**Project kick-off: 3 kW AC servo motor with absolute encoder**

Machine builders who buy our 400 V amplifier want a motor from the same source, for feed axes that start and stop all day. Most motors returned to us have a faulty encoder, so that also has to improve.

**Output**
- 3 kW: 9.8 N m continuous at 3,000 rpm, 29.4 N m for acceleration, 5,000 rpm at most. No brake.
- The amplifier runs on 380 to 480 V and gives 8.9 A continuous and 28 A peak. It also provides overload protection.
- Position: 20 bits a turn over RS-485 on a 5 V supply. Turns are counted on a 3.6 V battery.
- Shaft-end load: 980 N across, with 392 N pushing inward. Bearings last 20,000 h at 3,000 rpm under it.

**Fit**
- Flange 130 square, pilot 110 h7 and 6 high, four 9 mm holes on a 145 mm circle.
- Shaft 28 h6 x 55, tip 63 mm from the mounting face, key 8 x 7 x 50, end thread M8, 16 deep.
- Existing cables plug in from above: power size 22-22, encoder CM10 with ten contacts.
- At most 220 mm behind the face, 130 mm wide, 130 mm above the axis without plugs, and 12 kg.

**Surroundings**
- Still air at 0 to 40 °C, with coolant and chips: IP67 with plugs mated. The shaft opening sees only dust.

**Service**
- A fitter changes the encoder on the machine, without drawing the shaft or opening the winding.
- The same encoder, taken off and put back, keeps its zero within 0.5° of shaft angle.

**Making**
- 10,000 a year, at a factory cost of 300 euros.
- We are an electric motor maker. Our press for electrical sheet takes strip up to 100 mm wide.
- Final assembly has two fitters a shift, so there can be no shims and no selective fitting.

The designer's answer:

Stations are millimetres behind the mounting face.

## What the brief asks of the motor

- Torque: 9.8 N m at 3,000 rpm is 3.08 kW.
- Bearings: the worst overhung load is 980 N at the shaft tip, station -63. With bearing centres at 10.5 and 140, the front one carries 980 x 203 / 129.5 = 1,536 N and the rear one 556 N.
- Heat: IP67 in still air with chips about rules out a fan. The loss has to leave through the housing and the machine that the flange is bolted to.

## Decisions

**1. A stator of twelve separate teeth.** A one-piece ring from 100 mm strip can be about 96 mm across. In the same proportions its bore is 47 mm, not 57. Torque goes with bore squared times length, so the stack grows from 90 to about 131 mm and the motor to 237 mm behind the face. The limit is 220. Single teeth, 30 mm wide, fit the strip and build a ring of 116. They can also be wound in the open, in ordered layers.

**2. Ten poles of surface magnets, bore 57, stack 90.** The rotor is 55.6 over its band, so the gap is 0.7. Rated torque asks 2 x 9.8 / (π x 0.0563² x 0.09) = 22 kPa of shear in the gap, which I accept without a fan.

**3. Thirty turns of 1.4 mm wire a tooth, four coils a phase, in star.**
- I estimate a flux linkage of 0.110 Wb with warm magnets. Then 1.5 x 5 x 0.110 x √2 = 1.17 N m/A.
- After drag and iron loss I expect about 10 N m at 8.9 A. At 28 A, where the teeth begin to saturate, I expect 29.6 N m.
- Current density is 8.9 / 1.54 = 5.8 A/mm². A phase holds 27 m of wire, 0.43 Ω at 120 °C, so the copper loses 3 x 8.9² x 0.43 = 102 W.
- More turns would give more torque per ampere but raise the back EMF, which is already 353 V between lines at 5,000 rpm.

**4. Sheet of 0.5 mm, M400-50A.** The field alternates at 250 Hz at rated speed, where 0.35 mm sheet would lose less. It would also take 257 strokes a tooth instead of 180, and dearer strip. The cost aim decides for 0.5.

**5. Magnets in notches, under a glass band.** Each 14.6 g magnet pulls outward with 0.0146 x 0.0257 x 524² = 103 N at 5,000 rpm. Ten in a ring put 103 x 10 / 2π = 164 N into about 13 mm² of band, or 12 MPa, even if the glue lets go.

**6. An extruded frame between two castings.** A one-piece cast housing saves a joint. But 1.5° of draft over 136 mm adds 3.6 mm of wall at one end, between stator and air. An extrusion keeps its wall and brings the fins and bolt ports free of machining, which also serves the cost aim. Iron is out: about 1.8 kg of aluminium housing would become 4.8 kg, and the motor 13.5 kg. Four M6 x 155 bolts clamp flange, frame and rear bracket. The frame's corners are relieved for the mounting bolts.

**7. The stator is shrunk in and keyed.** Each tooth is 0.03 wider than its twelfth, so the free ring measures 116 + 12 x 0.03 / π = 116.11, in a seat of 115.91. The frame goes on at 170 °C. Aluminium outgrows steel by about 0.10 at 100 °C, and tolerances take most of the rest, leaving 0.03 in the loosest pair. A 4 mm pin in a notch of one tooth sets the angle.

**8. The front bearing locates, the rear one floats.**
- Under the load across alone, a 6306 lasts (26.7 / 1.536)³ x 10⁶ / (60 x 3,000) = 29,000 h. The 392 N raises its equivalent load to about 0.56 x 1,536 + 2 x 392 = 1,644 N, which leaves 24,000 h. A 6206, at about 20 kN, would last 10,000 h.
- An inward push of 392 N runs through the circlip and inner ring to the outer ring, which a sprung keeper clamps with an estimated 1 to 2 kN.
- The frame outgrows the shaft by about 0.1 mm between bearings, so the rear 6204 slides against a wave washer. The washer also takes up the length tolerances, without shims.

**9. The C45 shaft has ample section.** At the 28.6 circlip groove, 980 N x 64 mm gives 27 MPa of bending, which reverses at every turn. With a notch factor of about 3 it counts as 81 MPa, against some 250 that C45 bears. Peak torque puts 2,100 N on the key, or 17 MPa over its 3 x 42 mm flank, where about 100 is usual.

**10. The encoder is a unit with its own shaft and bearings.** A code disc on the motor shaft saves two bearings. But the lengths from the front bearing add up to 0.55 mm either way, which would go straight into the optical gap, and a fitter would have to centre glass on a machine. Instead an Oldham disc with 1 mm of end play drives a closed unit.
- Leaf springs in the disc take out the play.
- Both tangs lie 1 mm off the axis, so the unit goes on in one position only.
- A 3 mm dowel in a hole reamed to 3.1, 30.25 from the axis, and 0.04 of play round the unit's foot let it turn by 0.14 / 30.25 rad = 0.27° in all. The tolerances of hole, foot and bore add up to 0.04, which makes 0.18 / 30.25 rad = 0.34°. A 3.2 hole would give 0.45° before tolerances. Half a degree is 0.26 mm there, which would leave only 0.02 for them.
- So that the unit still goes on, the dowel, its hole and the bore round the foot each lie within a zone of 0.03. Together they can be 3 x 0.015 = 0.045 out, and the least play, 0.12 across, allows 0.06.
- The disc has 1,024 lines, each divided by 1,024, which makes 20 bits.

**11. Every static joint has its own seal.** O-rings of 1.5 cord close both frame ends and the encoder cover. The connector box's two gaskets lie in recesses 1.2 deep and start 1.5 high. Metal meets metal, which fixes the squeeze at 20 % and earths the box. A lip seal with a dust lip closes the shaft opening.

**12. Leads coil flat in a low box.** Three phase leads and an earth lead, 2 mm² each, make loops of 6.5 radius in a box 27.7 high, so the receptacle can be lifted for soldering. Its top is 114 above the axis. Seven fine wires run from the encoder receptacle to a keyed plug, with slack to lift the cover.

## How each piece is made

- **Frame:** 6063 extrusion, sawn, bored from the rear in one chucking, milled on top. The bores for front register, stator and rear register widen toward the rear for this.
- **Flange, bracket, cover, box, encoder housing:** A380 die castings with draft, machined only at seats, seals and holes. At 10,000 a year the dies pay.
- **Stator and rotor sheets:** progressive dies. Varnished sheets leave as bonded packs.
- **Keeper, balance rings, coupling springs:** stamped.
- **Tooth insulators, coupling disc:** injection moulded in PBT-GF30 and PA6.
- **Box and power gaskets:** compression moulded NBR.
- **Slot liners, phase separators:** die-cut polyester film.
- **Coils:** wound on the tooth.
- **Shaft:** turned, milled, hardened under the seal, ground. **Encoder shaft and disc hub:** turned.
- **Boards:** FR4, six layers to join the coils, four for the encoder.
- **Bought:** the rest, such as bearings, magnets, band, seals, receptacles, code disc, lamp, pins and screws.

## Assembly

1. Fit insulators and liners to each pack; wind it.
2. Join two half rings, close them and weld the outer seams.
3. Add phase separators and connection board; solder, varnish and bake.
4. Press the pins into the frame and lower it, hot, over the stator.
5. Press balance rings and core on the shaft; glue and band the magnets; balance.
6. Add keeper, bearings and circlip; seat the front bearing in the flange and screw down the keeper.
7. Guide the rotor in on a fixture, against the magnets' pull.
8. Add the rear bracket and tie bolts.
9. Fit earth terminal, box, gaskets and power receptacle.
10. Fit coupling, encoder, plug and cover; store the zero.
11. Press in shaft seal and key.

**Service:** four M3 screws free the cover and three more the encoder. Shaft and winding stay untouched.

## Check against the brief

| Target | Verdict |
|---|---|
| 9.8 N m continuous | to be tested; about 10 expected, winding at 115 to 125 °C |
| 29.4 N m peak | to be tested; 29.6 expected, almost no margin; a field calculation must confirm it before release, or the stack must grow |
| 5,000 rpm on 380 to 480 V | to be tested; a cold motor reaches about 394 V and needs field weakening on low mains, which the amplifier must be shown to have |
| 20 bits, turns on battery | to be tested |
| 980 N and 392 N, 20,000 h | met for fatigue, 24,000 h; grease life in the hot rear bearing to be tested |
| Flange, shaft end, plugs | met: 130 square, pilot 110 h7 x 6, four 9 mm holes on 145; 28 h6 x 55, tip at 63, key 8 x 7 x 50, M8 x 16; 22-22 and CM10, facing up |
| 220 behind, 130 wide, 130 above | met: 196, 130, 114 |
| 12 kg | met: 10.5 |
| IP67 except at the shaft | to be tested |
| 0 to 40 °C | to be tested |
| Encoder changed on the machine | met: seven screws and one plug |
| Fewer encoder faults | not shown; the cause of the returns has to be found, and the encoder's life tested hot |
| Zero within 0.5° | met: 0.27° at nominal sizes, 0.34° with all tolerances at their worst |
| Strip of 100 mm | met: largest electrical sheet 52 across |
| No shims or selective fits | met: lengths vary either way by 0.35 at the wave washer, which has 1.4, and by 0.55 at the coupling, which has 1 |
| 300 euros | not costed; separate teeth, 0.5 sheet, extrusion and die castings serve it |
| 10,000 a year, two fitters a shift | open; assembly times to be worked out |

Two more points stay open. The encoder board is expected to reach 100 °C at rated load, and its socket bears 105: too close for an estimate, so it needs a socket for more heat or a cooler board. The winding has no temperature sensor, so it relies on the amplifier's overload protection. Its trip curve must be matched to the winding's heating, or a sensor added.

design.py (build123d, millimetres) builds the pieces and their assembly, and ends with product, the parts list, where each made piece names the folder of its shop programs. Its other words: bodies: what moves as one, the first standing still; joins: how the copies of a body hold; joints: a tree, each at 0 in the pose drawn; cables: drawn only; order: each copy with the way it comes from, and how far; show: about six seconds of the product at work; stands: false if it is held, hung or bolted down; mounted: what a wall, door or bench holds; part_of: the larger machine; in_place: wound, tied or threaded where it sits; yearly: how many are made in a year; spec: the ratings, loads, sizes and flows of such a product; drives: what moves each axis; tolerances: datums, sizes and fits that matter, by piece. Part 1 of 3:

FILE: design.py
"""AC servo motor: 3 kW, 400 V, 3,000 rpm, 130 mm flange, 20-bit absolute encoder, no brake.

A station is a distance from the mounting face toward the rear. Pieces on the motor's axis are built along
their own Z, which points to the rear, with their own Y up. Pieces on top of the motor have their Z up.
"""

import math

from build123d import *


# General
AXIS_HEIGHT = 65
STOCK = 0.6  # on machined faces of castings
DRAFT = 1.5
CORE_DRAFT = 2.5
LEAD_IN = 0.5
BLEND = 0.8
PILOT_PLAY = 0.04
BORE_ZONE = 0.03  # how true a bore lies to its piece's register
PRESS = 0.04
GLUE_PLAY = 0.06
BOND_PLAY = 0.02  # for retaining compound
CORD = 1.5  # O-rings
GLAND_GAP, GLAND_LENGTH = 1.15, 2.1
RING_LEAD_IN = 1.3  # a spigot's nose enters its O-ring at 21 degrees
DOWEL_D, DOWEL_L, DOWEL_PRESS, DOWEL_PLAY = 3, 10, 0.02, 0.2  # ISO 2338
GASKET, GASKET_FITTED = 1.5, 1.2
CLEAR_M3, CLEAR_M4, CLEAR_M6 = 3.4, 4.5, 6.6

FLANGE, FLANGE_T, FLANGE_CORNER = 130, 12, 22.5
PILOT_D, PILOT_H = 110, 6
MOUNT_PCD, MOUNT_HOLE = 145, 9
EAR_T, EAR_BLEND, EAR_BOSS_D, EAR_BOSS_H = 4.5, 1.5, 17, 11
WEB_FRONT, WALL, WEB_HAUNCH = -2.5, 3.5, 4
SPIGOT_H, SPIGOT_INNER_R = 5, 54
RIB_T, FLANGE_RIBS = 3, 8
FACE_POCKET_R, FACE_POCKET_DEPTH, FACE_RIM = 56.6, 8.5, 3
EAR_POCKET_W, EAR_POCKET_ANGLE, EAR_POCKET_ARC = 4.4, 40.5, 15
BOLT_BOSS_R = 6.5
SEAL_D, SEAL_W, SEAL_LIP_D = 47, 5, 43
SEAL_FLOOR = SEAL_W - PILOT_H
RING_RELIEF_D, RING_RELIEF = 61, 0.8
KEEPER_PCD, KEEPER_BOSS_D, KEEPER_THREAD = 84, 9, 9
KEEPER_CORES = ((4.4, 8), (3, -9))  # across and deep, from both ends of a boss
KEEPER_W, KEEPER_BORE, KEEPER_T = 10, 64, 2

# Frame
FRAME_L, FRAME_HALF, FLAT_HALF = 136, 64.5, 38.5
FRAME_END = FLANGE_T + FRAME_L
RELIEF_R, FIN_ROOT_R = 62, 61.5
FINS, FIN_PITCH, FIN_T = 12, 6.8, 2.2
SHALLOW_GAP, TOP_GAPS = 2.4, 2
GROOVE_PITCH, GROOVE_W, GROOVE_DEPTH = 1.5, 1, 0.4
WALL_GROOVES, ARC_GROOVES = 9, 8
TIE_PCD, TIE_ANGLE, TIE_L = 132, 30, 155
TIE_PORT_D = 7  # ISO 273 coarse, as the ports are left as extruded
FRONT_REGISTER, REAR_REGISTER, REGISTER_L = 114, 116.5, 8
WINDOW_AT, WINDOW_L, WINDOW_W, WINDOW_CORNER = 131, 23, 25, 4.5  # keeps 3 of air round the leads' solder joints
BOX_SEAT_DEPTH, BOX_SEAT_W, BOX_SEAT_CORNER = 0.2, 58, 4  # bare and flat, for the box and the earth terminal
FRAME_THREAD, EARTH_THREAD = 5.2, 5.4
EARTH_AT, EARTH_TURN = (99.5, -15), 90
FRAME_DOWEL_AT, FRAME_DOWEL_OUT, FRAME_DOWEL_HOLE = (20.5, 60.2), 3, 7.5  # clocks the rear bracket
KEY_PIN_D, KEY_PIN_L, KEY_PIN_AT, KEY_PIN_R = 4, 8, 114, 56.3  # keys the stator, and is covered by the box's gasket

# Rear bracket
BRACKET_T, BRACKET_CORNER = 6, 1.5
RADIAL_FINS, RADIAL_FIN_T, RADIAL_FIN_H, RADIAL_FIN_R, SHORT_FIN_R = 36, 3, 5, 60.5, 57
HUB_R, HUB_H, FIN_BLEND = 42, 21, 0.5
LUG_PCD, LUG_ANGLE, LUG_R, LUG_REACH, LUG_BLEND = 94, 60, 4, 16.5, 2
LUG_THREAD = 7
LUG_CORE_R, LUG_CORE_W, LUG_CORE_ARC, LUG_CORE_DEPTH = 42, 4.6, 10, 14.5
BRACKET_RIBS, TAIL_HOLE_D, TAIL_HOLE_L, ENCODER_GUIDE_L = 8, 28, 3, 6
LOCK_WASHER = (6.1, 9.9, 1.6)  # bore, outside, thickness

# Encoder cover
COVER_AT = FRAME_END + HUB_H
COVER_H, COVER_R, COVER_FLANGE_T, COVER_EDGE = 27, 37.5, 4.5, 1
COVER_PILOT_D, COVER_PILOT_H, COVER_WALL, COVER_CEILING = 75, 6, 2.2, 32.4
PAD_W, PAD_TOP, PAD_OFFSET = 23.5, 39.5, -15
PAD_HOLE_D, PAD_THREAD, PAD_RELIEF_R = 16.4, 4.3, 8

# Encoder receptacle: CM10 type, ten places
SIGNAL_AT = COVER_AT + COVER_H - PAD_W / 2
SIGNAL_FLANGE, SIGNAL_FLANGE_T, SIGNAL_HOLES, SIGNAL_GASKET = 23, 1.8, 18.3, 0.5
SIGNAL_BARREL_D, SIGNAL_BARREL_H, SIGNAL_TAIL_D, SIGNAL_TAIL_L = 15.4, 5.8, 13.6, 9
CAP_D, CAP_H, CAP_WALL = 18, 7, 1.4

# Power receptacle: MIL-DTL-5015 size 22-22, thread 1 3/8-18 UNEF
POWER_AT, POWER_TOP = 124, 114
POWER_FLANGE, POWER_FLANGE_T, POWER_CORNER, POWER_HOLES, POWER_HOLE_D = 41, 3, 4.5, 31.75, 3.2
POWER_SCREW_L, SCREW_CORD, SCREW_GROOVE = 35, 0.8, (0.95, 0.65)  # an O-ring seals each head, in a groove so wide and deep
POWER_BARREL_D, POWER_BARREL_H, POWER_BORE, POWER_PITCH, POWER_TURNS = 34.9, 19, 31, 1.41, 11
POWER_TAIL_D, POWER_TAIL_L = 31.5, 7
PIN_SPACING, PIN_D, PIN_TIP, CUP_D, CUP_L = 9.7, 3.6, 2, 5, 5
EYE_W, EYE_T, EYE_END, EYE_BARREL_D, EYE_BARREL_L = 6.6, 0.8, 11.1, 4.1, 4.8  # the earth terminal
EARTH_WASHER = (4.1, 7.6, 0.9)

# Connector box
BOX_FRONT, BOX_REAR, BOX_W, BOX_KNEE, BOX_TOP, BOX_CORNER = -32.5, 23.7, 50, 12, 43, 3.5
KNEE_BLEND = 2  # how far it runs up and down from the knee
BOX_L, BOX_MIDDLE = BOX_REAR - BOX_FRONT, (BOX_FRONT + BOX_REAR) / 2
BOX_FOOT = FRAME_HALF - BOX_SEAT_DEPTH
POWER_SEAT = POWER_TOP - POWER_BARREL_H - POWER_FLANGE_T
BOX_H = POWER_SEAT - BOX_FOOT
BOX_WALL, BOX_BOSS_D, BOX_MOUTH_D = 3.4, 7.6, 32.2
BOX_RIM, TOP_RECESS, TOP_RECESS_CORNER, GASKET_WEB, GASKET_PLAY = 1, 39.2, 3.7, 3.2, 0.2
GASKET_PLATE, GASKET_BEAD = 1, 1.4
SLEEVE_D, SLEEVE_L, SLEEVE_BORE, SLEEVE_MOUTH = 5.2, 3, 2, 3.2

# Stator: 12 teeth, 30 turns each, four coils a phase in series, in star
TEETH, SHEET_T, SHEETS = 12, 0.5, 180
STACK_AT, STACK_L = 37, SHEETS * SHEET_T
STACK_END = STACK_AT + STACK_L
STATOR_D, STATOR_BORE = 116, 57
# Each tooth is a little wider than its twelfth, so the free ring measures 116.11, and the frame, put on at 170 C, has a shrink of 0.2.
# At 100 C the loosest pair still has 0.03, which holds several times the peak torque.
SEAM_OVER, STATOR_SEAT = 0.03, 115.91
YOKE_AT, TOOTH_W, NECK_AT, TIP_T, TIP_ANGLE = 50.5, 9, 31, 1, 12
TONGUE_AT, TONGUE_R, PEG_AT, PEG_D, PEG_L = 55, 1.2, 53.2, 2.5, 3
NOTCH_AT, NOTCH_W, WELD_RELIEF = 56, KEY_PIN_D + 0.1, 0.6
LINER_T, LINER_OVER, LINER_BEND = 0.25, 3, 0.4  # 3 of air and of creepage from every turn to the iron
SEPARATOR_FROM, SEPARATOR_W, SEPARATOR_OVER = 30, 22, 7
SADDLE_H, SADDLE_EDGE, SADDLE_CORES, CHEEK_T = 4.5, 1.5, 3, 1.6
INNER_CHEEK_W, INNER_CHEEK_H, OUTER_CHEEK_W, OUTER_CHEEK_H = 14.4, 9.5, 23, 10
FOOT_W, FOOT_L, BOARD_PIN_D, BOARD_PIN_H = 16, 5.4, 1.4, 2.5
WIRE_D, WIRE_PITCH, WIRE_BEND, WIRE_FIRST = 1.4, 1.51, 2.3, 49.45  # IEC 60317-13 grade 2, drawn bare; the pitch has room for its enamel
LAYER_ENDS = (11, 1, 9)  # the place along the tooth, counted from the yoke, at which each layer ends
RING_BOARD_D, RING_BOARD_BORE, RING_BOARD_T = 114.4, 66, 2
RING_BOARD_AT = STACK_END + OUTER_CHEEK_H
COIL_HOLE_D, PIN_HOLE_D, LEAD_HOLE_D, LEAD_PAD_R, LEAD_PAD_PITCH = 1.8, 1.8, 2.5, 54.3, 7.5
FIRST_TOOTH = 90 + 8.6  # sets the starts of the first and the last coil on either side of the lead pads
LEAD_D, LEAD_BEND = 2.1, 6.5  # 2 mm2, thin-wall ETFE
LEAD_FROM = RING_BOARD_AT + 0.5
LEADS_AT = LEAD_FROM - LEAD_BEND
LOOP_HEIGHT, EARTH_LOOP_HEIGHT = 71, 73
LOOP_CENTRES = {"U": (123, 13), "V": (122, -13), "W": (136, 1), "earth": (106, 2.5)}  # station, across

# Rotor: 10 poles of surface magnets
POLES, MAGNET_ROWS = 10, 2
ROTOR_D, CORE_D, CORE_BORE = 55, 52, 32
MAGNET_SEAT, MAGNET_W, MAGNET_L, MAGNET_PLAY = 24, 13.6, 44.6, 0.2
BAND_T = 0.3
BALANCE_D, BALANCE_T = 54, 2.5

# Bearings as bore, outside, width, outside of the inner ring
FRONT_BEARING, FRONT_BEARING_AT = (30, 72, 19, 45), 1  # 6306: 29,000 h at 3,000 rpm under the full overhung load
REAR_BEARING, REAR_BEARING_AT = (20, 47, 14, 28.6), 133  # 6204
CREEP_CORD, CREEP_GROOVE, CREEP_SPAN = 1, (1.3, 0.85), 8.6  # two O-rings keep its outer ring from turning in the warm bracket
SMALL_BEARING, SMALL_BEARING_AT = (8, 16, 5, 10.6), 164  # 688
REAR_WAVE, SMALL_WAVE = (46.6, 39.2, 0.6, 2.2), (15.6, 12.8, 0.2, 0.9)  # outside, bore, sheet, working height
KEEPER_AT, KEEPER_NIP = FRONT_BEARING_AT + FRONT_BEARING[2], 0.35
FLANGE_HUB = KEEPER_AT - KEEPER_NIP  # the outer ring stands 0.2 to 0.4 proud: the keeper springs onto it with 1 to 2 kN, at 700 MPa at most
BRACKET_BOSS, BRACKET_FLOOR = REAR_BEARING_AT - FRAME_END - 1, REAR_BEARING_AT + REAR_BEARING[2] + REAR_WAVE[3] - FRAME_END

# Shaft; its end is 28 h6 x 55 with a DIN 6885 key
SHAFT_OUT, SHAFT_END_D, SHAFT_END_L = 63, 28, 55
END_THREAD_D, END_THREAD_L, END_DRILL_D, END_DRILL_L = 8, 16, 6.8, 21
KEY_W, KEY_H, KEY_L, KEYWAY_DEPTH = 8, 7, 50, 4
KEYWAY_W, KEYWAY_L = KEY_W - 0.03, KEY_L + 0.2  # P9
JOURNAL_FIT = 0.007  # k5
FRONT_JOURNAL, REAR_JOURNAL = FRONT_BEARING[0] + JOURNAL_FIT, REAR_BEARING[0] + JOURNAL_FIT
KEY_AT = -SHAFT_OUT + SHAFT_END_L / 2 - 0.5
CLIP_T, CLIP_GROOVE_D, CLIP_GROOVE_W = 1.5, 28.6, 1.6
COLLAR_D, REAR_SHOULDER_D = 37, 26
TAIL_D, TANG_AT, TANG_H, TANG_LEAD_IN, TANG_LEAD_ANGLE = 18, 149, 4, 0.8, 30
LAND_FLANK, LEAF_FLANK = -4, 2  # both tangs lie off the axis, so that the encoder goes on in one position only
RELIEF_W, RELIEF_DEPTH, CENTRE_D = 1, 0.3, 2.2

# Encoder
COUPLING_D, COUPLING_PLAY, COUPLING_DRAFT, COUPLING_CORE_AT, COUPLING_CORE_D = 27.3, 0.5, 0.5, 11, 2.2
SLOT_HALF, SLOT_RELIEF, LAND_AT, LAND_L, LAND_LEAD_IN, LEDGE_AT = 10, 0.5, 7.2, 3.6, 0.3, 5.5
LEAF_HALF, LEAF_W, LEAF_T, LEAF_ANGLE, LEAF_BEND = 8.5, 3.9, 0.3, 25, 3
LEAF_NIP, LEAF_FREE = 0.3, 6  # so far into the tang, and so many degrees further bent: 11 N, which holds 85 N mm without play, and the encoder asks 45
COUPLING_AT, COUPLING_L = TANG_AT + COUPLING_PLAY, 2 * TANG_H
ENCODER_SHAFT_AT = COUPLING_AT + COUPLING_L + COUPLING_PLAY - TANG_H
ENCODER_COLLAR_D, ENCODER_COLLAR_L = 10, 4
ENCODER_JOURNAL, NOSE_BORE = SMALL_BEARING[0] - BOND_PLAY, SMALL_BEARING[1] + BOND_PLAY
HOUSING_AT, HOUSING_H, HOUSING_R, HOUSING_WALL = FRAME_END + BRACKET_T, 26.5, 26, 2.2
HOUSING_PILOT_D, HOUSING_FOOT_T = 74, 3  # the foot's rim is the pilot
HOUSING_PCD, HOUSING_ANGLES, HOUSING_DOWEL_ANGLE, HOUSING_DOWEL_OUT = 60.5, (30, 150, 270), 90, 5
HOUSING_DOWEL_HOLE = DOWEL_D + 0.1  # reamed: its play sets how well the encoder keeps its zero
DECK_AT, NOSE_R, NOSE_LIP, NOSE_LIP_D = 11.5, 10.5, 1.5, 13.5
POST_PCD, POST_D, POST_THREAD, POST_ANGLES = 45, 6, 5.2, (90, 210, 340)
HUB_AT = SMALL_BEARING_AT + 2 * SMALL_BEARING[2] + SMALL_WAVE[3]
DISC_HUB_D, DISC_HUB_NECK, DISC_HUB_T, DISC_HUB_L = 18, 1, 1.5, 4
DISC_D, DISC_BORE, DISC_T = 36, 12, 1
COUNTER_MAGNET_D, COUNTER_MAGNET_T = 6, 2
TRACK_R, LAMP_D, LAMP_BOSS_D, LAMP_AT, LAMP_WIRE_R, LAMP_WIRE_HOLE = 14.5, 3, 6.6, 169, 20.5, 4
ENCODER_BOARD_AT, ENCODER_BOARD_D, BOARD_T, BOARD_HOLE = HOUSING_AT + HOUSING_H, 53, 1.6, 2.7
SOCKET_AT, SOCKET_W, SOCKET_L, SOCKET_H, SOCKET_PITCH = -21, 12, 4.1, 4.25, 1.25  # Molex CLIK-Mate, 7 poles
PLUG_W, PLUG_L, PLUG_H, PLUG_IN = 10, 5.7, 2.8, 3
SIGNAL_WIRE_D = 0.8

BASE = (Align.CENTER, Align.CENTER, Align.MIN)
QUARTERS = (0, 90, 180, 270)


def polar(radius, angle):
    return radius * math.cos(math.radians(angle)), radius * math.sin(math.radians(angle))


def slope(height, angle=DRAFT):
    return height * math.tan(math.radians(angle))


def square(pitch, x=0, y=0):
    return [(x + i * pitch / 2, y + j * pitch / 2) for i, j in ((1, 1), (-1, 1), (-1, -1), (1, -1))]


MOUNT_HOLES = [polar(MOUNT_PCD / 2, 45 + q) for q in QUARTERS]
TIE_HOLES = [polar(TIE_PCD / 2, TIE_ANGLE + q) for q in QUARTERS]
KEEPER_HOLES = [polar(KEEPER_PCD / 2, 45 + q) for q in QUARTERS]
LUG_HOLES = [polar(LUG_PCD / 2, LUG_ANGLE + q) for q in QUARTERS]
HOUSING_HOLES = [polar(HOUSING_PCD / 2, a) for a in HOUSING_ANGLES]
HOUSING_DOWEL_AT = polar(HOUSING_PCD / 2, HOUSING_DOWEL_ANGLE)
POST_HOLES = [polar(POST_PCD / 2, a) for a in POST_ANGLES]
TOOTH_ANGLES = [FIRST_TOOTH + k * 360 / TEETH for k in range(TEETH)]
LEAD_PADS = [(k * LEAD_PAD_PITCH, LEAD_PAD_R) for k in (-1, 0, 1)]
LAMP_PADS = [(LAMP_WIRE_R, side * 1.27) for side in (1, -1)]


def section(*points):
    """Half of a round shape's section, as (radius, z)."""
    with BuildSketch(Plane.XZ) as half:
        Polygon(*points, align=None)
    return half.sketch


def arc_slot(radius, angle, arc, width):
    with BuildSketch() as slot:
        SlotArc(Edge.make_circle(radius, start_angle=angle - arc / 2, end_angle=angle + arc / 2), width)
    return slot.sketch


def ring_section(inner, outer, low, high):
    return section((inner, low), (outer, low), (outer, high), (inner, high))


def spigot_line(radius, seat, end, nose=LEAD_IN):
    """A chamfered spigot that stands on a flat seat, from just outside its end to its root."""
    way = math.copysign(nose, end - seat)
    return [(radius - 2 * LEAD_IN, end + way), (radius, end - way), (radius, seat)]


def spigot_cut(radius, seat, end, nose=LEAD_IN):
    """What the lathe takes off to leave it."""
    line = spigot_line(radius, seat, end, nose)
    return section(*line, (FLANGE, seat), (FLANGE, line[0][1]))


def root_blend(radius, z):
    """The section of the fillet where a drum stands on a plate."""
    with BuildSketch(Plane.XZ) as blend:
        with Locations((radius + BLEND - 0.1, z + BLEND - 0.05)):
            Rectangle(2 * BLEND, 2 * BLEND, align=(Align.MAX, Align.MAX))
            Circle(BLEND, mode=Mode.SUBTRACT)
    return blend.sketch


def at_height(shapes, z):
    return shapes.filter_by_position(Axis.Z, z - 0.01, z + 0.01)


# ---------------------------------------------------------------- housing


def body_outline(grow=0.0):
    """Four flats with a relief at each corner for the mounting bolts and their key."""
    with BuildSketch() as outline:
        Rectangle(2 * (FRAME_HALF + grow), 2 * (FLAT_HALF + grow))
        Rectangle(2 * (FLAT_HALF + grow), 2 * (FRAME_HALF + grow))
        Circle(RELIEF_R + grow)
    return outline.sketch


def ear_cuts():
    with BuildPart() as cuts:
        with BuildSketch(Plane.XY.offset(EAR_T)) as ears:
            Rectangle(FLANGE + 10, FLANGE + 10)
            Rectangle(FLANGE + 10, 2 * FLAT_HALF + 0.6, mode=Mode.SUBTRACT)
            Rectangle(2 * FLAT_HALF + 0.6, FLANGE + 10, mode=Mode.SUBTRACT)
            Circle(RELIEF_R + 0.3, mode=Mode.SUBTRACT)
            fillet([v for v in ears.vertices() if math.hypot(v.X, v.Y) < RELIEF_R + 1], 2)
        extrude(amount=FLANGE_T, taper=-DRAFT)
        fillet([e for e in at_height(cuts.edges(), EAR_T) if max(abs(e.center().X), abs(e.center().Y)) < FLANGE / 2], EAR_BLEND)
    return cuts.part


def front_flange_casting():
    seat, bearing_r = FLANGE_T + STOCK, FRONT_BEARING[1] / 2
    web_back, spigot_top, hub_top = WEB_FRONT + WALL, FLANGE_T + SPIGOT_H, FLANGE_HUB + STOCK
    with BuildPart() as casting:
        with BuildSketch(Plane.XY.offset(-STOCK)):
            RectangleRounded(FLANGE, FLANGE, FLANGE_CORNER)
        extrude(amount=seat + STOCK, taper=DRAFT)
        # the ears are thinned round a boss for each mounting bolt
        add(ear_cuts(), mode=Mode.SUBTRACT)
        with BuildSketch(Plane.XY.offset(EAR_T)):
            with PolarLocations(MOUNT_PCD / 2 - 6, 4, 45):
                SlotCenterToCenter(12, EAR_BOSS_D + 1)
        extrude(amount=EAR_BOSS_H - EAR_T, taper=5)
        for z in (EAR_BOSS_H, EAR_T):
            fillet([e for e in at_height(casting.edges(), z).filter_by(GeomType.CIRCLE) if e.radius < EAR_BOSS_D and e.length > 10], BLEND)
        # pilot and spigot, with the room inside each
        pilot_r, spigot_r = PILOT_D / 2 + STOCK / 2, FRONT_REGISTER / 2 + STOCK / 2
        revolve(section((0, -PILOT_H), (pilot_r, -PILOT_H), (pilot_r + slope(PILOT_H), -STOCK), (spigot_r + slope(SPIGOT_H), -STOCK),
                        (spigot_r + slope(SPIGOT_H), seat), (spigot_r, spigot_top), (0, spigot_top)), Axis.Z)
        boss_r, rim_r = SEAL_D / 2 + WALL + 1, PILOT_D / 2 - WALL
        revolve(section((boss_r, -PILOT_H), (rim_r, -PILOT_H), (rim_r - 0.4, WEB_FRONT - 1), (rim_r - 1.4, WEB_FRONT), (boss_r + 3.4, WEB_FRONT),
                        (boss_r + 0.4, WEB_FRONT - 3)), Axis.Z, mode=Mode.SUBTRACT)
        room_r = SPIGOT_INNER_R - slope(spigot_top - web_back - WEB_HAUNCH, CORE_DRAFT)
        revolve(section((0, web_back), (room_r - WEB_HAUNCH, web_back), (room_r, web_back + WEB_HAUNCH), (SPIGOT_INNER_R, spigot_top),
                        (0, spigot_top)), Axis.Z, mode=Mode.SUBTRACT)
        # bearing hub, ribs and the keeper's bosses
        hub_r = bearing_r + WALL + slope(hub_top - web_back)
        revolve(section((0, web_back), (hub_r + 1, web_back), (hub_r, web_back + 1), (bearing_r + WALL, hub_top), (0, hub_top)), Axis.Z)
        with BuildSketch(Plane.XY.offset(web_back)):
            with PolarLocations((bearing_r + SPIGOT_INNER_R + 3) / 2, FLANGE_RIBS):
                Rectangle(SPIGOT_INNER_R - bearing_r, RIB_T + 0.6)
        extrude(amount=FLANGE_T - web_back, taper=CORE_DRAFT)
        with BuildSketch(Plane.XY.offset(web_back)):
            with PolarLocations(KEEPER_PCD / 2 - 2, 4, 45):
                SlotCenterToCenter(4, KEEPER_BOSS_D + 2 * slope(hub_top - web_back))
        extrude(amount=hub_top - web_back, taper=DRAFT)
        # cored bores and holes
        bore_r, seal_r, lip_r, lip_at = bearing_r - STOCK / 2, SEAL_D / 2 - STOCK / 2, SEAL_LIP_D / 2, SEAL_FLOOR + STOCK
        relief_r, relief = RING_RELIEF_D / 2, FRONT_BEARING_AT - RING_RELIEF
        revolve(section((0, -PILOT_H), (seal_r, -PILOT_H), (seal_r - slope(SEAL_W), SEAL_FLOOR - 0.5), (lip_r + 0.1, SEAL_FLOOR - 0.5), (lip_r, lip_at),
                        (lip_r + 0.1, relief), (relief_r - 0.3, relief), (relief_r + 0.1, FRONT_BEARING_AT + 0.3),
                        (bore_r - slope(FRONT_BEARING[2]), FRONT_BEARING_AT + 0.3), (bore_r, hub_top), (0, hub_top)), Axis.Z, mode=Mode.SUBTRACT)
        with BuildSketch(Plane.XY.offset(-STOCK)):
            with Locations(*MOUNT_HOLES):
                Circle(MOUNT_HOLE / 2 - 0.3)
            with Locations(*TIE_HOLES):
                Circle(2.3)
        extrude(amount=seat + STOCK, taper=CORE_DRAFT, mode=Mode.SUBTRACT)
        for start, (across, depth) in zip((WEB_FRONT, hub_top), KEEPER_CORES):
            with BuildSketch(Plane.XY.offset(start)):
                with Locations(*KEEPER_HOLES):
                    Circle(across / 2)
            extrude(amount=depth, taper=CORE_DRAFT, mode=Mode.SUBTRACT)
        # pockets in the mounting face keep the rim's walls even
        with BuildSketch(Plane.XY.offset(-STOCK)) as pockets:
            low, high = FACE_RIM - FLAT_HALF, TIE_HOLES[0][1] - BOLT_BOSS_R
            with PolarLocations(0, 4):
                Polygon((FLAT_HALF, low), (FLANGE / 2 - FACE_RIM, low), (FLANGE / 2 - FACE_RIM, high), (FLAT_HALF, high), align=None)
            Circle(FACE_POCKET_R, mode=Mode.SUBTRACT)
            fillet(pockets.vertices(), 1.5)
            with PolarLocations(0, 4):
                add(arc_slot(FACE_POCKET_R + EAR_POCKET_W / 2, EAR_POCKET_ANGLE, EAR_POCKET_ARC, EAR_POCKET_W))
                add(arc_slot(FACE_POCKET_R + EAR_POCKET_W + 1, 45, EAR_POCKET_ARC / 2.5, EAR_POCKET_W + 1))
        extrude(amount=FACE_POCKET_DEPTH + STOCK, taper=CORE_DRAFT, mode=Mode.SUBTRACT)
    return casting.part


def make_front_flange():
    pilot_r, spigot_r, bearing_r = PILOT_D / 2, (FRONT_REGISTER - PILOT_PLAY) / 2, FRONT_BEARING[1] / 2
    with BuildPart() as flange:
        add(front_flange_casting())
        revolve(spigot_cut(pilot_r, 0, -PILOT_H), Axis.Z, mode=Mode.SUBTRACT)
        revolve(spigot_cut(spigot_r, FLANGE_T, FLANGE_T + SPIGOT_H, RING_LEAD_IN), Axis.Z, mode=Mode.SUBTRACT)
        revolve(section((0, -PILOT_H), (SEAL_D / 2 + LEAD_IN, -PILOT_H), (SEAL_D / 2, -PILOT_H + LEAD_IN), (SEAL_D / 2, SEAL_FLOOR), (0, SEAL_FLOOR)),
                Axis.Z, mode=Mode.SUBTRACT)
        revolve(section((0, FRONT_BEARING_AT), (bearing_r, FRONT_BEARING_AT), (bearing_r, FLANGE_HUB - LEAD_IN), (bearing_r + LEAD_IN, FLANGE_HUB),
                        (SPIGOT_INNER_R, FLANGE_HUB), (SPIGOT_INNER_R, FLANGE_HUB + 1), (0, FLANGE_HUB + 1)), Axis.Z, mode=Mode.SUBTRACT)
        with Locations(*MOUNT_HOLES):
            Hole(MOUNT_HOLE / 2)
        with Locations(*TIE_HOLES):
            Hole(3)  # M6
        with Locations(Plane.XY.offset(FLANGE_HUB)), Locations(*KEEPER_HOLES):
            Hole(2, KEEPER_THREAD)  # M4
    return flange.part


def frame_profile():
    """The extruded section: fins on three sides, a flat top, and a port for each tie bolt."""
    gap = FIN_PITCH - FIN_T
    places = [(k - (FINS - 2) / 2) * FIN_PITCH for k in range(FINS - 1)]
    with BuildSketch() as profile:
        add(body_outline())
        for side in QUARTERS:  # the underside is finned like the sides
            for k, across in enumerate(places):
                by_bolt = k >= len(places) - TOP_GAPS
                if side == 90 and k >= TOP_GAPS and not by_bolt:
                    continue
                root = FRAME_HALF - SHALLOW_GAP if by_bolt else math.sqrt(FIN_ROOT_R**2 - max(abs(across) - gap / 4, 0) ** 2)
                with Locations(Rot(0, 0, side) * Pos(root, across)):
                    RectangleRounded(FRAME_HALF, gap, 1.5, align=(Align.MIN, Align.CENTER), mode=Mode.SUBTRACT)
        tips = [v for v in profile.vertices() if abs(max(abs(v.X), abs(v.Y)) - FRAME_HALF) < 0.01]
        fillet(tips, 0.7)
        # fine grooves in the three faces of each corner relief
        on_walls = [Pos(FRAME_HALF - (k + 1.3) * GROOVE_PITCH, way * FLAT_HALF) * Rot(0, 0, way * 90) for way in (1, -1) for k in range(WALL_GROOVES)]
        on_arc = [Rot(0, 0, 45 + (k - (ARC_GROOVES - 1) / 2) * math.degrees(GROOVE_PITCH / RELIEF_R)) * Pos(RELIEF_R, 0) for k in range(ARC_GROOVES)]
        with PolarLocations(0, 4), Locations(*on_walls, *on_arc):
            Polygon((-GROOVE_DEPTH, 0), (GROOVE_DEPTH, -GROOVE_W), (GROOVE_DEPTH, GROOVE_W), align=None, mode=Mode.SUBTRACT)
        with Locations(*TIE_HOLES):
            Circle(TIE_PORT_D / 2, mode=Mode.SUBTRACT)
        Circle(FRONT_REGISTER / 2 - STOCK, mode=Mode.SUBTRACT)
    return profile.sketch


def frame_bore():
    """From the front end: O-ring gland, register, stator seat behind its shoulder, register, gland"""
    front, seat, rear, shoulder = FRONT_REGISTER / 2, STATOR_SEAT / 2, REAR_REGISTER / 2, STACK_AT - FLANGE_T
    return [(front + GLAND_GAP + 0.3, 0), (front + GLAND_GAP, 0.3), (front + GLAND_GAP, GLAND_LENGTH), (front, GLAND_LENGTH), (front, shoulder),
            (seat + RELIEF_DEPTH, shoulder), (seat + RELIEF_DEPTH, shoulder + RELIEF_W), (seat, shoulder + 2 * RELIEF_W),
            (seat, FRAME_L - REGISTER_L - 1), (rear, FRAME_L - REGISTER_L), (rear, FRAME_L - GLAND_LENGTH),
            (rear + GLAND_GAP, FRAME_L - GLAND_LENGTH),
            (rear + GLAND_GAP, FRAME_L - 0.3), (rear + GLAND_GAP + 0.3, FRAME_L)]


def key_pin_plane(radius):
    """Over the first tooth, looking outward."""
    return Plane((*polar(radius, FIRST_TOOTH), KEY_PIN_AT - FLANGE_T), x_dir=(0, 0, 1), z_dir=(*polar(1, FIRST_TOOTH), 0))


def make_frame():
    top = Plane((0, BOX_FOOT, -FLANGE_T), x_dir=(0, 0, 1), z_dir=(0, 1, 0))  # its x is the station
    with BuildPart() as frame:
        extrude(frame_profile(), amount=FRAME_L, dir=(0, 0, 1))
        revolve(section((0, 0), *frame_bore(), (0, FRAME_L)), Axis.Z, mode=Mode.SUBTRACT)
        with BuildSketch(top):  # the box's seat runs out into the grooves on both sides
            with Locations((POWER_AT + BOX_FRONT - LEAD_IN, 0)):
                RectangleRounded(2 * BOX_L, BOX_SEAT_W, BOX_SEAT_CORNER, align=(Align.MIN, Align.CENTER))
        extrude(amount=BOX_SEAT_DEPTH + 1, mode=Mode.SUBTRACT)
        with BuildSketch(top):  # window for the phase leads
            with Locations((WINDOW_AT, 0)):
                RectangleRounded(WINDOW_L, WINDOW_W, WINDOW_CORNER)
        extrude(amount=-FLANGE_T, mode=Mode.SUBTRACT)
        with Locations(top):
            with Locations(*square(POWER_HOLES, POWER_AT)):
                Hole(1.5, FRAME_THREAD)  # M3
            with Locations(EARTH_AT):
                Hole(2, EARTH_THREAD)  # M4, earth
        with Locations(key_pin_plane(FRAME_HALF + 1)):
            Hole((KEY_PIN_D - DOWEL_PRESS) / 2, FLANGE_T)
        with Locations((*FRAME_DOWEL_AT, FRAME_L)):
            Hole((DOWEL_D - DOWEL_PRESS) / 2, FRAME_DOWEL_HOLE)
    return frame.part


def lugged_ring(grow=0.0):
    """The outline that the bracket's hub and the cover's flange share."""
    x, y = LUG_HOLES[0]
    with BuildSketch() as outline:
        Circle(HUB_R + grow)
        with PolarLocations(0, 4), Locations((x + LUG_R + grow, y + LUG_R + grow)):
            RectangleRounded(LUG_REACH + 2 * grow, LUG_REACH + 2 * grow, LUG_R + grow, align=(Align.MAX, Align.MAX))
        for way in (1, -1):  # blends each lug into the ring
            offset(amount=way * (LUG_BLEND - grow))
    return outline.sketch


def radial_fin(tip):
    with BuildPart() as fin:
        with BuildSketch():
            with Locations((tip, 0)):
                SlotOverall(tip - HUB_R + WALL, RADIAL_FIN_T, align=(Align.MAX, Align.CENTER))
        extrude(amount=RADIAL_FIN_H, taper=4)
        fillet(fin.edges().group_by(Axis.Z)[-1], BLEND)
    return fin.part


def rear_bracket_casting():
    bearing_r, pocket, hub_top = REAR_BEARING[1] / 2, BRACKET_T - WALL, HUB_H + STOCK
    with BuildPart() as casting:
        with BuildSketch(Plane.XY.offset(-STOCK)) as plate:
            add(body_outline())
            fillet(plate.vertices(), BRACKET_CORNER)
        extrude(amount=BRACKET_T + STOCK, taper=DRAFT)
        fillet(casting.edges().group_by(Axis.Z)[-1], BLEND)
        # radial fins, short where a bolt head stands
        angles = [k * 360 / RADIAL_FINS for k in range(RADIAL_FINS)]
        for tip, short in ((RADIAL_FIN_R, False), (SHORT_FIN_R, True)):
            fin = radial_fin(tip)
            with Locations(*[Location((0, 0, BRACKET_T), angle) for angle in angles if (angle % 90 == TIE_ANGLE) == short]):
                add(fin)
        fillet(at_height(casting.faces(), BRACKET_T)[0].inner_wires().edges(), FIN_BLEND)
        extrude(Plane.XY.offset(BRACKET_T) * lugged_ring(slope(HUB_H - BRACKET_T)), amount=hub_top - BRACKET_T, taper=DRAFT)
        revolve(root_blend(HUB_R + slope(HUB_H - BRACKET_T), BRACKET_T), Axis.Z)
        # spigot, inside pocket, bearing boss, ribs and screw bosses
        spigot_r, room_r = REAR_REGISTER / 2 + STOCK / 2, REAR_REGISTER / 2 - WALL
        revolve(section((0, -SPIGOT_H), (spigot_r, -SPIGOT_H), (spigot_r + slope(SPIGOT_H), -STOCK), (0, -STOCK)), Axis.Z)
        revolve(section((0, -SPIGOT_H), (room_r, -SPIGOT_H), (room_r - 0.4, pocket - 1), (room_r - 1.4, pocket), (0, pocket)), Axis.Z,
                mode=Mode.SUBTRACT)
        boss_r = bearing_r + WALL + slope(pocket - BRACKET_BOSS)
        revolve(section((0, BRACKET_BOSS), (bearing_r + WALL, BRACKET_BOSS), (boss_r, pocket - 1), (boss_r + 1, pocket), (0, pocket)), Axis.Z)
        with BuildSketch(Plane.XY.offset(pocket)):
            with PolarLocations((bearing_r + room_r + 3) / 2, BRACKET_RIBS):
                Rectangle(room_r - bearing_r, RIB_T + 0.6)
            with Locations(*HOUSING_HOLES, HOUSING_DOWEL_AT):
                Circle(4)
        extrude(amount=-SPIGOT_H, taper=CORE_DRAFT)
        # the encoder's room and the cored bores
        mouth_r, bore_r, tail_r = (COVER_PILOT_D - STOCK) / 2, bearing_r - STOCK / 2, (TAIL_HOLE_D - STOCK) / 2
        wall_r, floor, recess = mouth_r - slope(HUB_H - BRACKET_T, CORE_DRAFT), BRACKET_FLOOR - 0.4, BRACKET_FLOOR + TAIL_HOLE_L
        revolve(section((0, BRACKET_BOSS), (bore_r, BRACKET_BOSS), (bore_r - slope(floor - BRACKET_BOSS), floor), (tail_r - 0.2, floor),
                        (tail_r, recess), (HOUSING_R - 2, recess), (HOUSING_R - 1, BRACKET_T + 0.4), (wall_r - 0.8, BRACKET_T + 0.4),
                        (wall_r, BRACKET_T + 1.2), (mouth_r, hub_top), (0, hub_top)), Axis.Z, mode=Mode.SUBTRACT)
        with BuildSketch(Plane.XY.offset(-STOCK)):
            with Locations(*TIE_HOLES):
                Circle(CLEAR_M6 / 2 - 0.3)
        extrude(amount=BRACKET_T + STOCK, taper=CORE_DRAFT, mode=Mode.SUBTRACT)
        with BuildSketch(Plane.XY.offset(pocket)):  # the lugs are cored from inside
            with PolarLocations(0, 4):
                add(arc_slot(LUG_CORE_R, LUG_ANGLE + 2.5, LUG_CORE_ARC, LUG_CORE_W))
        extrude(amount=LUG_CORE_DEPTH, taper=DRAFT, mode=Mode.SUBTRACT)
    return casting.part


def bracket_bore():
    """From the hub's face: O-ring gland, the cover's register, the guide for the encoder's foot, and its seat"""
    gland, cover, foot, guide = COVER_PILOT_D / 2 + GLAND_GAP, COVER_PILOT_D / 2, HOUSING_PILOT_D / 2, BRACKET_T + ENCODER_GUIDE_L
    return [(gland + 0.3, HUB_H), (gland, HUB_H - 0.3), (gland, HUB_H - GLAND_LENGTH), (cover, HUB_H - GLAND_LENGTH),
            (cover, guide + RING_LEAD_IN), (foot, guide), (foot, BRACKET_T)]


def make_rear_bracket():
    spigot_r, bearing_r, tail_r = (REAR_REGISTER - PILOT_PLAY) / 2, REAR_BEARING[1] / 2, TAIL_HOLE_D / 2
    with BuildPart() as bracket:
        add(rear_bracket_casting())
        revolve(spigot_cut(spigot_r, 0, -SPIGOT_H, RING_LEAD_IN), Axis.Z, mode=Mode.SUBTRACT)
        revolve(section((0, BRACKET_BOSS), (bearing_r + LEAD_IN, BRACKET_BOSS), (bearing_r, BRACKET_BOSS + RING_LEAD_IN), (bearing_r, BRACKET_FLOOR),
                        (tail_r, BRACKET_FLOOR), (tail_r, BRACKET_T), (0, BRACKET_T)), Axis.Z, mode=Mode.SUBTRACT)
        revolve(section((0, HUB_H + 1), (RELIEF_R, HUB_H + 1), (RELIEF_R, HUB_H), *bracket_bore(), (0, BRACKET_T)), Axis.Z, mode=Mode.SUBTRACT)
        with Locations(*TIE_HOLES):
            Hole(CLEAR_M6 / 2)
        with Locations(Plane.XY.offset(BRACKET_T)):
            with Locations(*HOUSING_HOLES):
                Hole(1.5, BRACKET_T + SPIGOT_H)  # M3
            with Locations(HOUSING_DOWEL_AT):
                Hole((DOWEL_D - DOWEL_PRESS) / 2, BRACKET_T + SPIGOT_H)
        with Locations(Plane.XY.offset(HUB_H)), Locations(*LUG_HOLES):
            Hole(1.5, LUG_THREAD)  # M3
        with Locations(Plane((*FRAME_DOWEL_AT, 0), z_dir=(0, 0, -1))):
            Hole((DOWEL_D + DOWEL_PLAY) / 2, FRAME_DOWEL_OUT + LEAD_IN)
    return bracket.part


def pad_plane():
    """The receptacle's seat on the cover; its x points to the rear."""
    return Plane((PAD_OFFSET, PAD_TOP, SIGNAL_AT - COVER_AT), x_dir=(0, 0, 1), z_dir=(0, 1, 0))


def cover_room():
    """Round, with a flat ceiling that takes the receptacle's screws"""
    inner_r = COVER_PILOT_D / 2 - COVER_WALL
    with BuildPart() as room:
        with BuildSketch(Plane.XY.offset(-COVER_PILOT_H)):
            Circle(inner_r)
            with Locations((0, COVER_CEILING + 0.7)):
                Rectangle(2 * inner_r, inner_r, align=(Align.CENTER, Align.MIN), mode=Mode.SUBTRACT)
        extrude(amount=COVER_PILOT_H + COVER_H - COVER_WALL, taper=DRAFT)
        fillet(room.edges().group_by(Axis.Z)[-1], 1)
    return room.part


def cover_side_core(beyond=WALL):
    with BuildPart() as core:
        with Locations(pad_plane().offset(-PAD_TOP / 2)):
            Cone(PAD_HOLE_D / 2 - slope(PAD_TOP / 2), PAD_HOLE_D / 2 + slope(beyond), PAD_TOP / 2 + beyond, align=BASE)
    return core.part


def encoder_cover_casting():
    pad_from = COVER_H - PAD_W
    with BuildPart() as casting:
        with BuildSketch(Plane.XY.offset(pad_from)) as flange:
            add(lugged_ring())
        with BuildSketch(Plane.XY.offset(-STOCK)):
            add(lugged_ring(-slope(pad_from + STOCK)))
        loft(ruled=True)
        extrude(flange.sketch, amount=COVER_FLANGE_T - pad_from)
        with BuildSketch(Plane.XY.offset(pad_from)) as drum:
            Circle(COVER_R + slope(PAD_W))
            with Locations((PAD_OFFSET, PAD_TOP + STOCK + slope(PAD_W))):
                Rectangle(PAD_W + 2 * slope(PAD_W), PAD_TOP, align=(Align.CENTER, Align.MAX))
            fillet(drum.vertices().filter_by_position(Axis.X, -HUB_R, PAD_OFFSET), 1.5)
        extrude(amount=PAD_W, taper=DRAFT)
        fillet(casting.faces().sort_by(Axis.Z)[-1].edges(), COVER_EDGE / 2)
        revolve(root_blend(COVER_R + slope(COVER_H - COVER_FLANGE_T), COVER_FLANGE_T), Axis.Z)
        # spigot, room and the receptacle's hole
        spigot_r = COVER_PILOT_D / 2 + STOCK / 2
        revolve(section((0, -COVER_PILOT_H), (spigot_r, -COVER_PILOT_H), (spigot_r + slope(COVER_PILOT_H), -STOCK), (0, -STOCK)), Axis.Z)
        add(cover_room(), mode=Mode.SUBTRACT)
        add(cover_side_core(), mode=Mode.SUBTRACT)
    return casting.part


def make_encoder_cover():
    spigot_r = (COVER_PILOT_D - PILOT_PLAY) / 2
    with BuildPart() as cover:
        add(encoder_cover_casting())
        revolve(spigot_cut(spigot_r, 0, -COVER_PILOT_H, RING_LEAD_IN), Axis.Z, mode=Mode.SUBTRACT)
        with BuildSketch(pad_plane()):
            with Locations((-PAD_W / 2 - LEAD_IN, 0)):
                RectangleRounded(2 * PAD_W, PAD_W + 2 * PAD_RELIEF_R, PAD_RELIEF_R, align=(Align.MIN, Align.CENTER))
        extrude(amount=WALL, mode=Mode.SUBTRACT)
        with Locations(pad_plane()), Locations(*square(SIGNAL_HOLES)):
            Hole(1.25, PAD_THREAD)  # M2.5
        with Locations(*LUG_HOLES):
            Hole(CLEAR_M3 / 2)
    return cover.part


def box_shell(inset, low, high):
    """Upright to the knee, then blended into a slope that leads in to the receptacle's square."""
    def upright(z):
        return z, BOX_MIDDLE, BOX_L - 2 * (slope(z) + inset), BOX_W - 2 * (slope(z) + inset)

    def mix(one, other, share):
        return [a + share * (b - a) for a, b in zip(one, other)]

    knee, top = upright(BOX_KNEE - inset / 3), (high, 0, BOX_TOP - 1.6 * inset, BOX_TOP - 1.6 * inset)
    under, over = upright(knee[0] - KNEE_BLEND), mix(knee, top, KNEE_BLEND / (high - knee[0]))
    with BuildPart() as shell:
        for sections in ((upright(low), under), (under, mix(knee, mix(under, over, 0.5), 0.5), over), (over, top)):
            for z, middle, length, width in sections:
                with BuildSketch(Plane.XY.offset(z)), Locations((middle, 0)):
                    RectangleRounded(length, width, BOX_CORNER - inset / 2)
            loft()
    return shell.part


def box_bosses(d):
    with BuildSketch() as bosses:
        for x, y in square(POWER_HOLES):
            with Locations((x, y + math.copysign(d, y))):
                SlotCenterToCenter(2 * d, d, rotation=90)
            if x > 0:
                with Locations((x + d / 2, y + math.copysign(d / 2, y))):
                    RectangleRounded(2 * d, 2 * d, d / 2)
    return bosses.sketch


def connector_box_casting():
    with BuildPart() as room:
        add(box_shell(BOX_WALL, -STOCK, BOX_H - BOX_WALL))
        extrude(Plane.XY.offset(BOX_H) * box_bosses(BOX_BOSS_D + 2 * slope(BOX_H, 1)), amount=-BOX_H - STOCK, taper=1, mode=Mode.SUBTRACT)
    with BuildPart() as casting:
        add(box_shell(0, -STOCK, BOX_H + STOCK))
        add(room.part, mode=Mode.SUBTRACT)
        with Locations((0, 0, BOX_H - BOX_WALL)):
            Cone(BOX_MOUTH_D / 2 + 0.15, BOX_MOUTH_D / 2, BOX_WALL + STOCK, align=BASE, mode=Mode.SUBTRACT)
        with Locations((0, 0, -STOCK)), Locations(*square(POWER_HOLES)):  # the receptacle's screws run through into the frame
            Cone(CLEAR_M3 / 2 + 0.7, CLEAR_M3 / 2 + 0.1, BOX_H + 2 * STOCK, align=BASE, mode=Mode.SUBTRACT)
    return casting.part


def box_recess(inset=0.0):
    with BuildSketch() as recess:
        with Locations((BOX_MIDDLE, 0)):
            RectangleRounded(BOX_L - 2 * (BOX_RIM + inset), BOX_W - 2 * (BOX_RIM + inset), BOX_CORNER - BOX_RIM - inset)
    return recess.sketch


def make_connector_box():
    with BuildPart() as box:
        add(connector_box_casting())
        split(bisect_by=Plane.XY)
        split(bisect_by=Plane.XY.offset(BOX_H), keep=Keep.BOTTOM)
        # both gaskets lie in recesses: bare metal meets bare metal, which sets their squeeze and earths the box
        extrude(box_recess(), amount=GASKET_FITTED, dir=(0, 0, 1), mode=Mode.SUBTRACT)
        with BuildSketch(Plane.XY.offset(BOX_H)):
            RectangleRounded(TOP_RECESS, TOP_RECESS, TOP_RECESS_CORNER)
        extrude(amount=-GASKET_FITTED, mode=Mode.SUBTRACT)
    return box.part


def make_box_gasket():
    """It spans the frame's window, where three sleeves grip the leads, and is open round the earth terminal"""
    with BuildSketch() as opening:
        add(box_recess(GASKET_PLAY))
        offset(amount=-GASKET_WEB)
        with Locations((-POWER_HOLES / 2, 0)):
            Rectangle(BOX_L, BOX_W, align=(Align.MIN, Align.CENTER), mode=Mode.SUBTRACT)
        add(box_bosses(CLEAR_M3 + 2 * GASKET_WEB), mode=Mode.SUBTRACT)
    with BuildPart() as gasket:
        with BuildSketch():
            add(box_recess(GASKET_PLAY))
            add(opening.sketch, mode=Mode.SUBTRACT)
            with Locations(*square(POWER_HOLES)):
                Circle(CLEAR_M3 / 2, mode=Mode.SUBTRACT)
        extrude(amount=GASKET)
        with Locations(*[(LEADS_AT - POWER_AT, across, -SLEEVE_L) for across, _ in LEAD_PADS]):
            Cone(SLEEVE_D / 2 - slope(SLEEVE_L), SLEEVE_D / 2, SLEEVE_L, align=BASE)
            Cone(SLEEVE_MOUTH / 2, SLEEVE_BORE / 2, SLEEVE_L / 2, align=BASE, mode=Mode.SUBTRACT)
            Hole(SLEEVE_BORE / 2)
    return gasket.part


def make_power_gasket():
    """Its bead runs outside the four screws, and so keeps their bores dry"""
    side, corner = TOP_RECESS - 2 * GASKET_PLAY, TOP_RECESS_CORNER - GASKET_PLAY
    with BuildPart() as gasket:
        with BuildSketch():
            RectangleRounded(side, side, corner)
            Circle(BOX_MOUTH_D / 2 + GASKET_PLAY, mode=Mode.SUBTRACT)
            with Locations(*square(POWER_HOLES)):
                Circle(CLEAR_M3 / 2, mode=Mode.SUBTRACT)
        extrude(amount=GASKET_PLATE)
        with BuildSketch():
            RectangleRounded(side, side, corner)
            RectangleRounded(side - 2 * GASKET_BEAD, side - 2 * GASKET_BEAD, corner - GASKET_BEAD, mode=Mode.SUBTRACT)
        extrude(amount=GASKET)
    return gasket.part


def make_bearing_keeper():
    """A spring: four tongues bear on the outer ring, midway between the screws. It is drawn flat, before these are tightened"""
    with BuildPart() as keeper:
        with BuildSketch() as plate:
            Circle((KEEPER_PCD + KEEPER_W) / 2)
            Circle((KEEPER_PCD - KEEPER_W) / 2, mode=Mode.SUBTRACT)
            with PolarLocations((KEEPER_PCD + KEEPER_BORE) / 4, 4):
                Rectangle((KEEPER_PCD - KEEPER_BORE) / 2, KEEPER_W)
            fillet([v for v in plate.vertices() if abs(v.Y) > 1], 1.5)
            with Locations(*KEEPER_HOLES):
                Circle(CLEAR_M4 / 2, mode=Mode.SUBTRACT)
        extrude(amount=KEEPER_T)
    return keeper.part

# ---------------------------------------------------------------- stator: a tooth points along X


def make_stator_sheet():
    half = 180 / TEETH + math.degrees(SEAM_OVER / 2 / TONGUE_AT)
    tip_x, tip_y = polar(STATOR_BORE / 2 + TIP_T, TIP_ANGLE)
    with BuildPart() as sheet:
        with BuildSketch() as tooth:
            with BuildLine():
                Polyline(polar(STATOR_D / 2, half), (YOKE_AT, slope(YOKE_AT, half)), (YOKE_AT, TOOTH_W / 2), (NECK_AT, TOOTH_W / 2), (tip_x, tip_y),
                         polar(STATOR_BORE / 2, TIP_ANGLE))
                mirror(about=Plane.XZ)
                ThreePointArc(polar(STATOR_BORE / 2, TIP_ANGLE), (STATOR_BORE / 2, 0), polar(STATOR_BORE / 2, -TIP_ANGLE))
                ThreePointArc(polar(STATOR_D / 2, half), (STATOR_D / 2, 0), polar(STATOR_D / 2, -half))
            make_face()
            fillet([v for v in tooth.vertices() if abs(v.X - YOKE_AT) < 0.01 and abs(v.Y) < TOOTH_W], LINER_BEND)
            chamfer(tooth.vertices().group_by(Axis.X)[-1], WELD_RELIEF)  # the seam's weld stays under the fit
            with Locations((NOTCH_AT, 0)):  # for the frame's key pin
                Rectangle(NOTCH_W, NOTCH_W, align=(Align.MIN, Align.CENTER), mode=Mode.SUBTRACT)
            with Locations(polar(TONGUE_AT, half)):
                Circle(TONGUE_R - 0.02)
            with Locations(polar(TONGUE_AT, -half)):
                Circle(TONGUE_R + 0.02, mode=Mode.SUBTRACT)
            with Locations((PEG_AT, 0)):
                Circle(PEG_D / 2, mode=Mode.SUBTRACT)
        extrude(amount=SHEET_T)
    return sheet.part


def make_tooth_insulator():
    with BuildPart() as insulator:
        with BuildSketch(Plane.YZ.offset(NECK_AT - CHEEK_T / 2)) as saddle:
            Trapezoid(TOOTH_W, SADDLE_H, 90 - DRAFT, align=(Align.CENTER, Align.MIN))
            fillet(saddle.vertices().group_by(Axis.Y)[-1], SADDLE_EDGE)
        extrude(amount=YOKE_AT - NECK_AT + CHEEK_T)
        for x, width, height in ((NECK_AT - CHEEK_T / 2, INNER_CHEEK_W, INNER_CHEEK_H), (YOKE_AT + CHEEK_T / 2, OUTER_CHEEK_W, OUTER_CHEEK_H)):
            with BuildSketch():
                with Locations((x, 0)):
                    RectangleRounded(CHEEK_T, width, 0.5)
            extrude(amount=height, taper=0.6)
        with BuildSketch():
            with Locations((YOKE_AT + 0.3, 0)):
                RectangleRounded(FOOT_L - 0.3, FOOT_W, 1, align=(Align.MIN, Align.CENTER))
        extrude(amount=CHEEK_T, taper=DRAFT)
        pitch = (YOKE_AT - NECK_AT + CHEEK_T) / SADDLE_CORES
        with BuildSketch():  # the saddle is cored from below, between ribs
            with Locations(((YOKE_AT + NECK_AT) / 2, 0)), GridLocations(pitch, 1, SADDLE_CORES, 1):
                RectangleRounded(pitch - CHEEK_T, TOOTH_W - 2 * CHEEK_T, 0.8)
        extrude(amount=SADDLE_H - CHEEK_T, taper=DRAFT, mode=Mode.SUBTRACT)
        with Locations((YOKE_AT + CHEEK_T / 2, 0, OUTER_CHEEK_H)):  # locates the connection board
            Cone(BOARD_PIN_D / 2 - 0.05, BOARD_PIN_D / 2 - 0.15, BOARD_PIN_H, align=BASE)
        with Locations((PEG_AT, 0, -PEG_L)):  # goes into the stack
            Cone(PEG_D / 2 - 0.1, PEG_D / 2 - 0.02, PEG_L, align=BASE)
    return insulator.part


def liner_outline():
    """Its outer face in a section, from the foot of the yoke: along the yoke, along the tooth, and across the slot's mouth."""
    def reach(x):
        return slope(x, 180 / TEETH) - LINER_T / 2 / polar(1, 180 / TEETH)[0]

    way = [(YOKE_AT, reach(YOKE_AT - LINER_T)), (YOKE_AT, TOOTH_W / 2), (NECK_AT, TOOTH_W / 2), (NECK_AT, reach(NECK_AT))]
    return [(x - YOKE_AT, y - TOOTH_W / 2) for x, y in way]


def make_slot_liner():
    """A channel round one side of a coil; both its wings reach the middle of the slot."""
    with BuildPart() as liner:
        with BuildSketch():
            with BuildLine():
                FilletPolyline(*liner_outline(), radius=LINER_BEND + LINER_T)
                offset(amount=LINER_T, side=Side.RIGHT)
            make_face()
        extrude(amount=STACK_L / 2 + LINER_OVER, both=True)
    return liner.part


def make_phase_separator():
    """Stands between the liners' wings in each slot that two phases share."""
    with BuildPart() as separator:
        with BuildSketch():
            RectangleRounded(SEPARATOR_W, STACK_L + 2 * SEPARATOR_OVER, 2)
        extrude(amount=LINER_T)
    return separator.part


def coil_corners():
    """The wire's way as (corner, bend radius): it steps on at the rear end and climbs a layer at the front end."""
    def corner(place, layer, side, end):
        build = (layer + 0.5) * WIRE_PITCH
        point = Vector(WIRE_FIRST - place * WIRE_PITCH, side * (TOOTH_W / 2 + LINER_T + build), end * (STACK_L / 2 + SADDLE_H + build))
        return point, WIRE_BEND + layer * WIRE_PITCH

    way, place, layer = [], 0, 0
    while True:
        way += [corner(place, layer, 1, 1), corner(place, layer, 1, -1)]
        done = place == LAYER_ENDS[layer] and layer == len(LAYER_ENDS) - 1
        layer += place == LAYER_ENDS[layer] and not done
        way += [corner(place, layer, -1, -1), corner(place, layer, -1, 1)]
        if done:
            break
        place += -1 if layer % 2 else 1
    tip = STACK_L / 2 + OUTER_CHEEK_H + RING_BOARD_T + 1
    for k in (0, -1):
        way[k] = Vector(way[k][0].X, way[k][0].Y, tip), 0
    return way


def make_coil():
    way = coil_corners()
    with BuildPart() as coil:
        with BuildLine() as wire:
            last = way[0][0]
            for (before, _), (corner, radius), (after, _) in zip(way, way[1:], way[2:]):
                come, go = (corner - before).normalized(), (after - corner).normalized()
                reach = slope(radius, come.get_angle(go) / 2)
                Line(last, corner - come * reach)
                last = corner + go * reach
                TangentArc(corner - come * reach, last, tangent=come)
            Line(last, way[-1][0])
        with BuildSketch(Plane(way[0][0], z_dir=(0, 0, -1))):
            Circle(WIRE_D / 2)
        sweep(path=wire.wire())
    return coil.part


def coil_ends(which):
    """Where the twelve starts (0) or the twelve finishes (-1) come through the connection board."""
    end = coil_corners()[which][0]
    return [tuple(end.rotate(Axis.Z, angle))[:2] for angle in TOOTH_ANGLES]


def make_connection_board():
    with BuildPart() as board:
        with BuildSketch():
            Circle(RING_BOARD_D / 2)
            Circle(RING_BOARD_BORE / 2, mode=Mode.SUBTRACT)
            with Locations(*coil_ends(0), *coil_ends(-1)):
                Circle(COIL_HOLE_D / 2, mode=Mode.SUBTRACT)
            with PolarLocations(YOKE_AT + CHEEK_T / 2, TEETH, FIRST_TOOTH):
                Circle(PIN_HOLE_D / 2, mode=Mode.SUBTRACT)
            with Locations(*LEAD_PADS):
                Circle(LEAD_HOLE_D / 2, mode=Mode.SUBTRACT)
        extrude(amount=RING_BOARD_T)
    return board.part


# ---------------------------------------------------------------- rotor


def shaft_outline():
    """From the output end to the tang, as (radius, station)."""
    end, front, collar, core = SHAFT_END_D / 2, FRONT_JOURNAL / 2, COLLAR_D / 2, (CORE_BORE + PRESS) / 2
    shoulder, rear, tail = REAR_SHOULDER_D / 2, REAR_JOURNAL / 2, TAIL_D / 2
    step, groove, rear_end = SHAFT_END_L - SHAFT_OUT, FRONT_BEARING_AT - CLIP_GROOVE_W, REAR_BEARING_AT + REAR_BEARING[2] + 1
    core_from, core_to = STACK_AT - BALANCE_T, STACK_END + BALANCE_T + 1.5
    return [(end - 1, -SHAFT_OUT), (end, 1 - SHAFT_OUT), (end, step), (front - 0.4, step), (front, step + 1.2), (front, groove),
            (CLIP_GROOVE_D / 2, groove),
            (CLIP_GROOVE_D / 2, FRONT_BEARING_AT), (front, FRONT_BEARING_AT), (front, KEEPER_AT), (collar - LEAD_IN, KEEPER_AT),
            (collar, KEEPER_AT + LEAD_IN),
            (collar, core_from), (core, core_from), (core, core_to - 1.5), (core - LEAD_IN, core_to), (shoulder, core_to),
            (shoulder, REAR_BEARING_AT),
            (rear, REAR_BEARING_AT), (rear, rear_end - 1), (rear - LEAD_IN, rear_end), (tail, rear_end), (tail, TANG_AT + TANG_H - 0.3),
            (tail - 0.3, TANG_AT + TANG_H)]


def shaft_reliefs():
    """Grooves at the shoulders that a ring seats on, as (diameter, station)."""
    return [(FRONT_JOURNAL, KEEPER_AT - RELIEF_W), (CORE_BORE + PRESS, STACK_AT - BALANCE_T), (REAR_JOURNAL, REAR_BEARING_AT)]
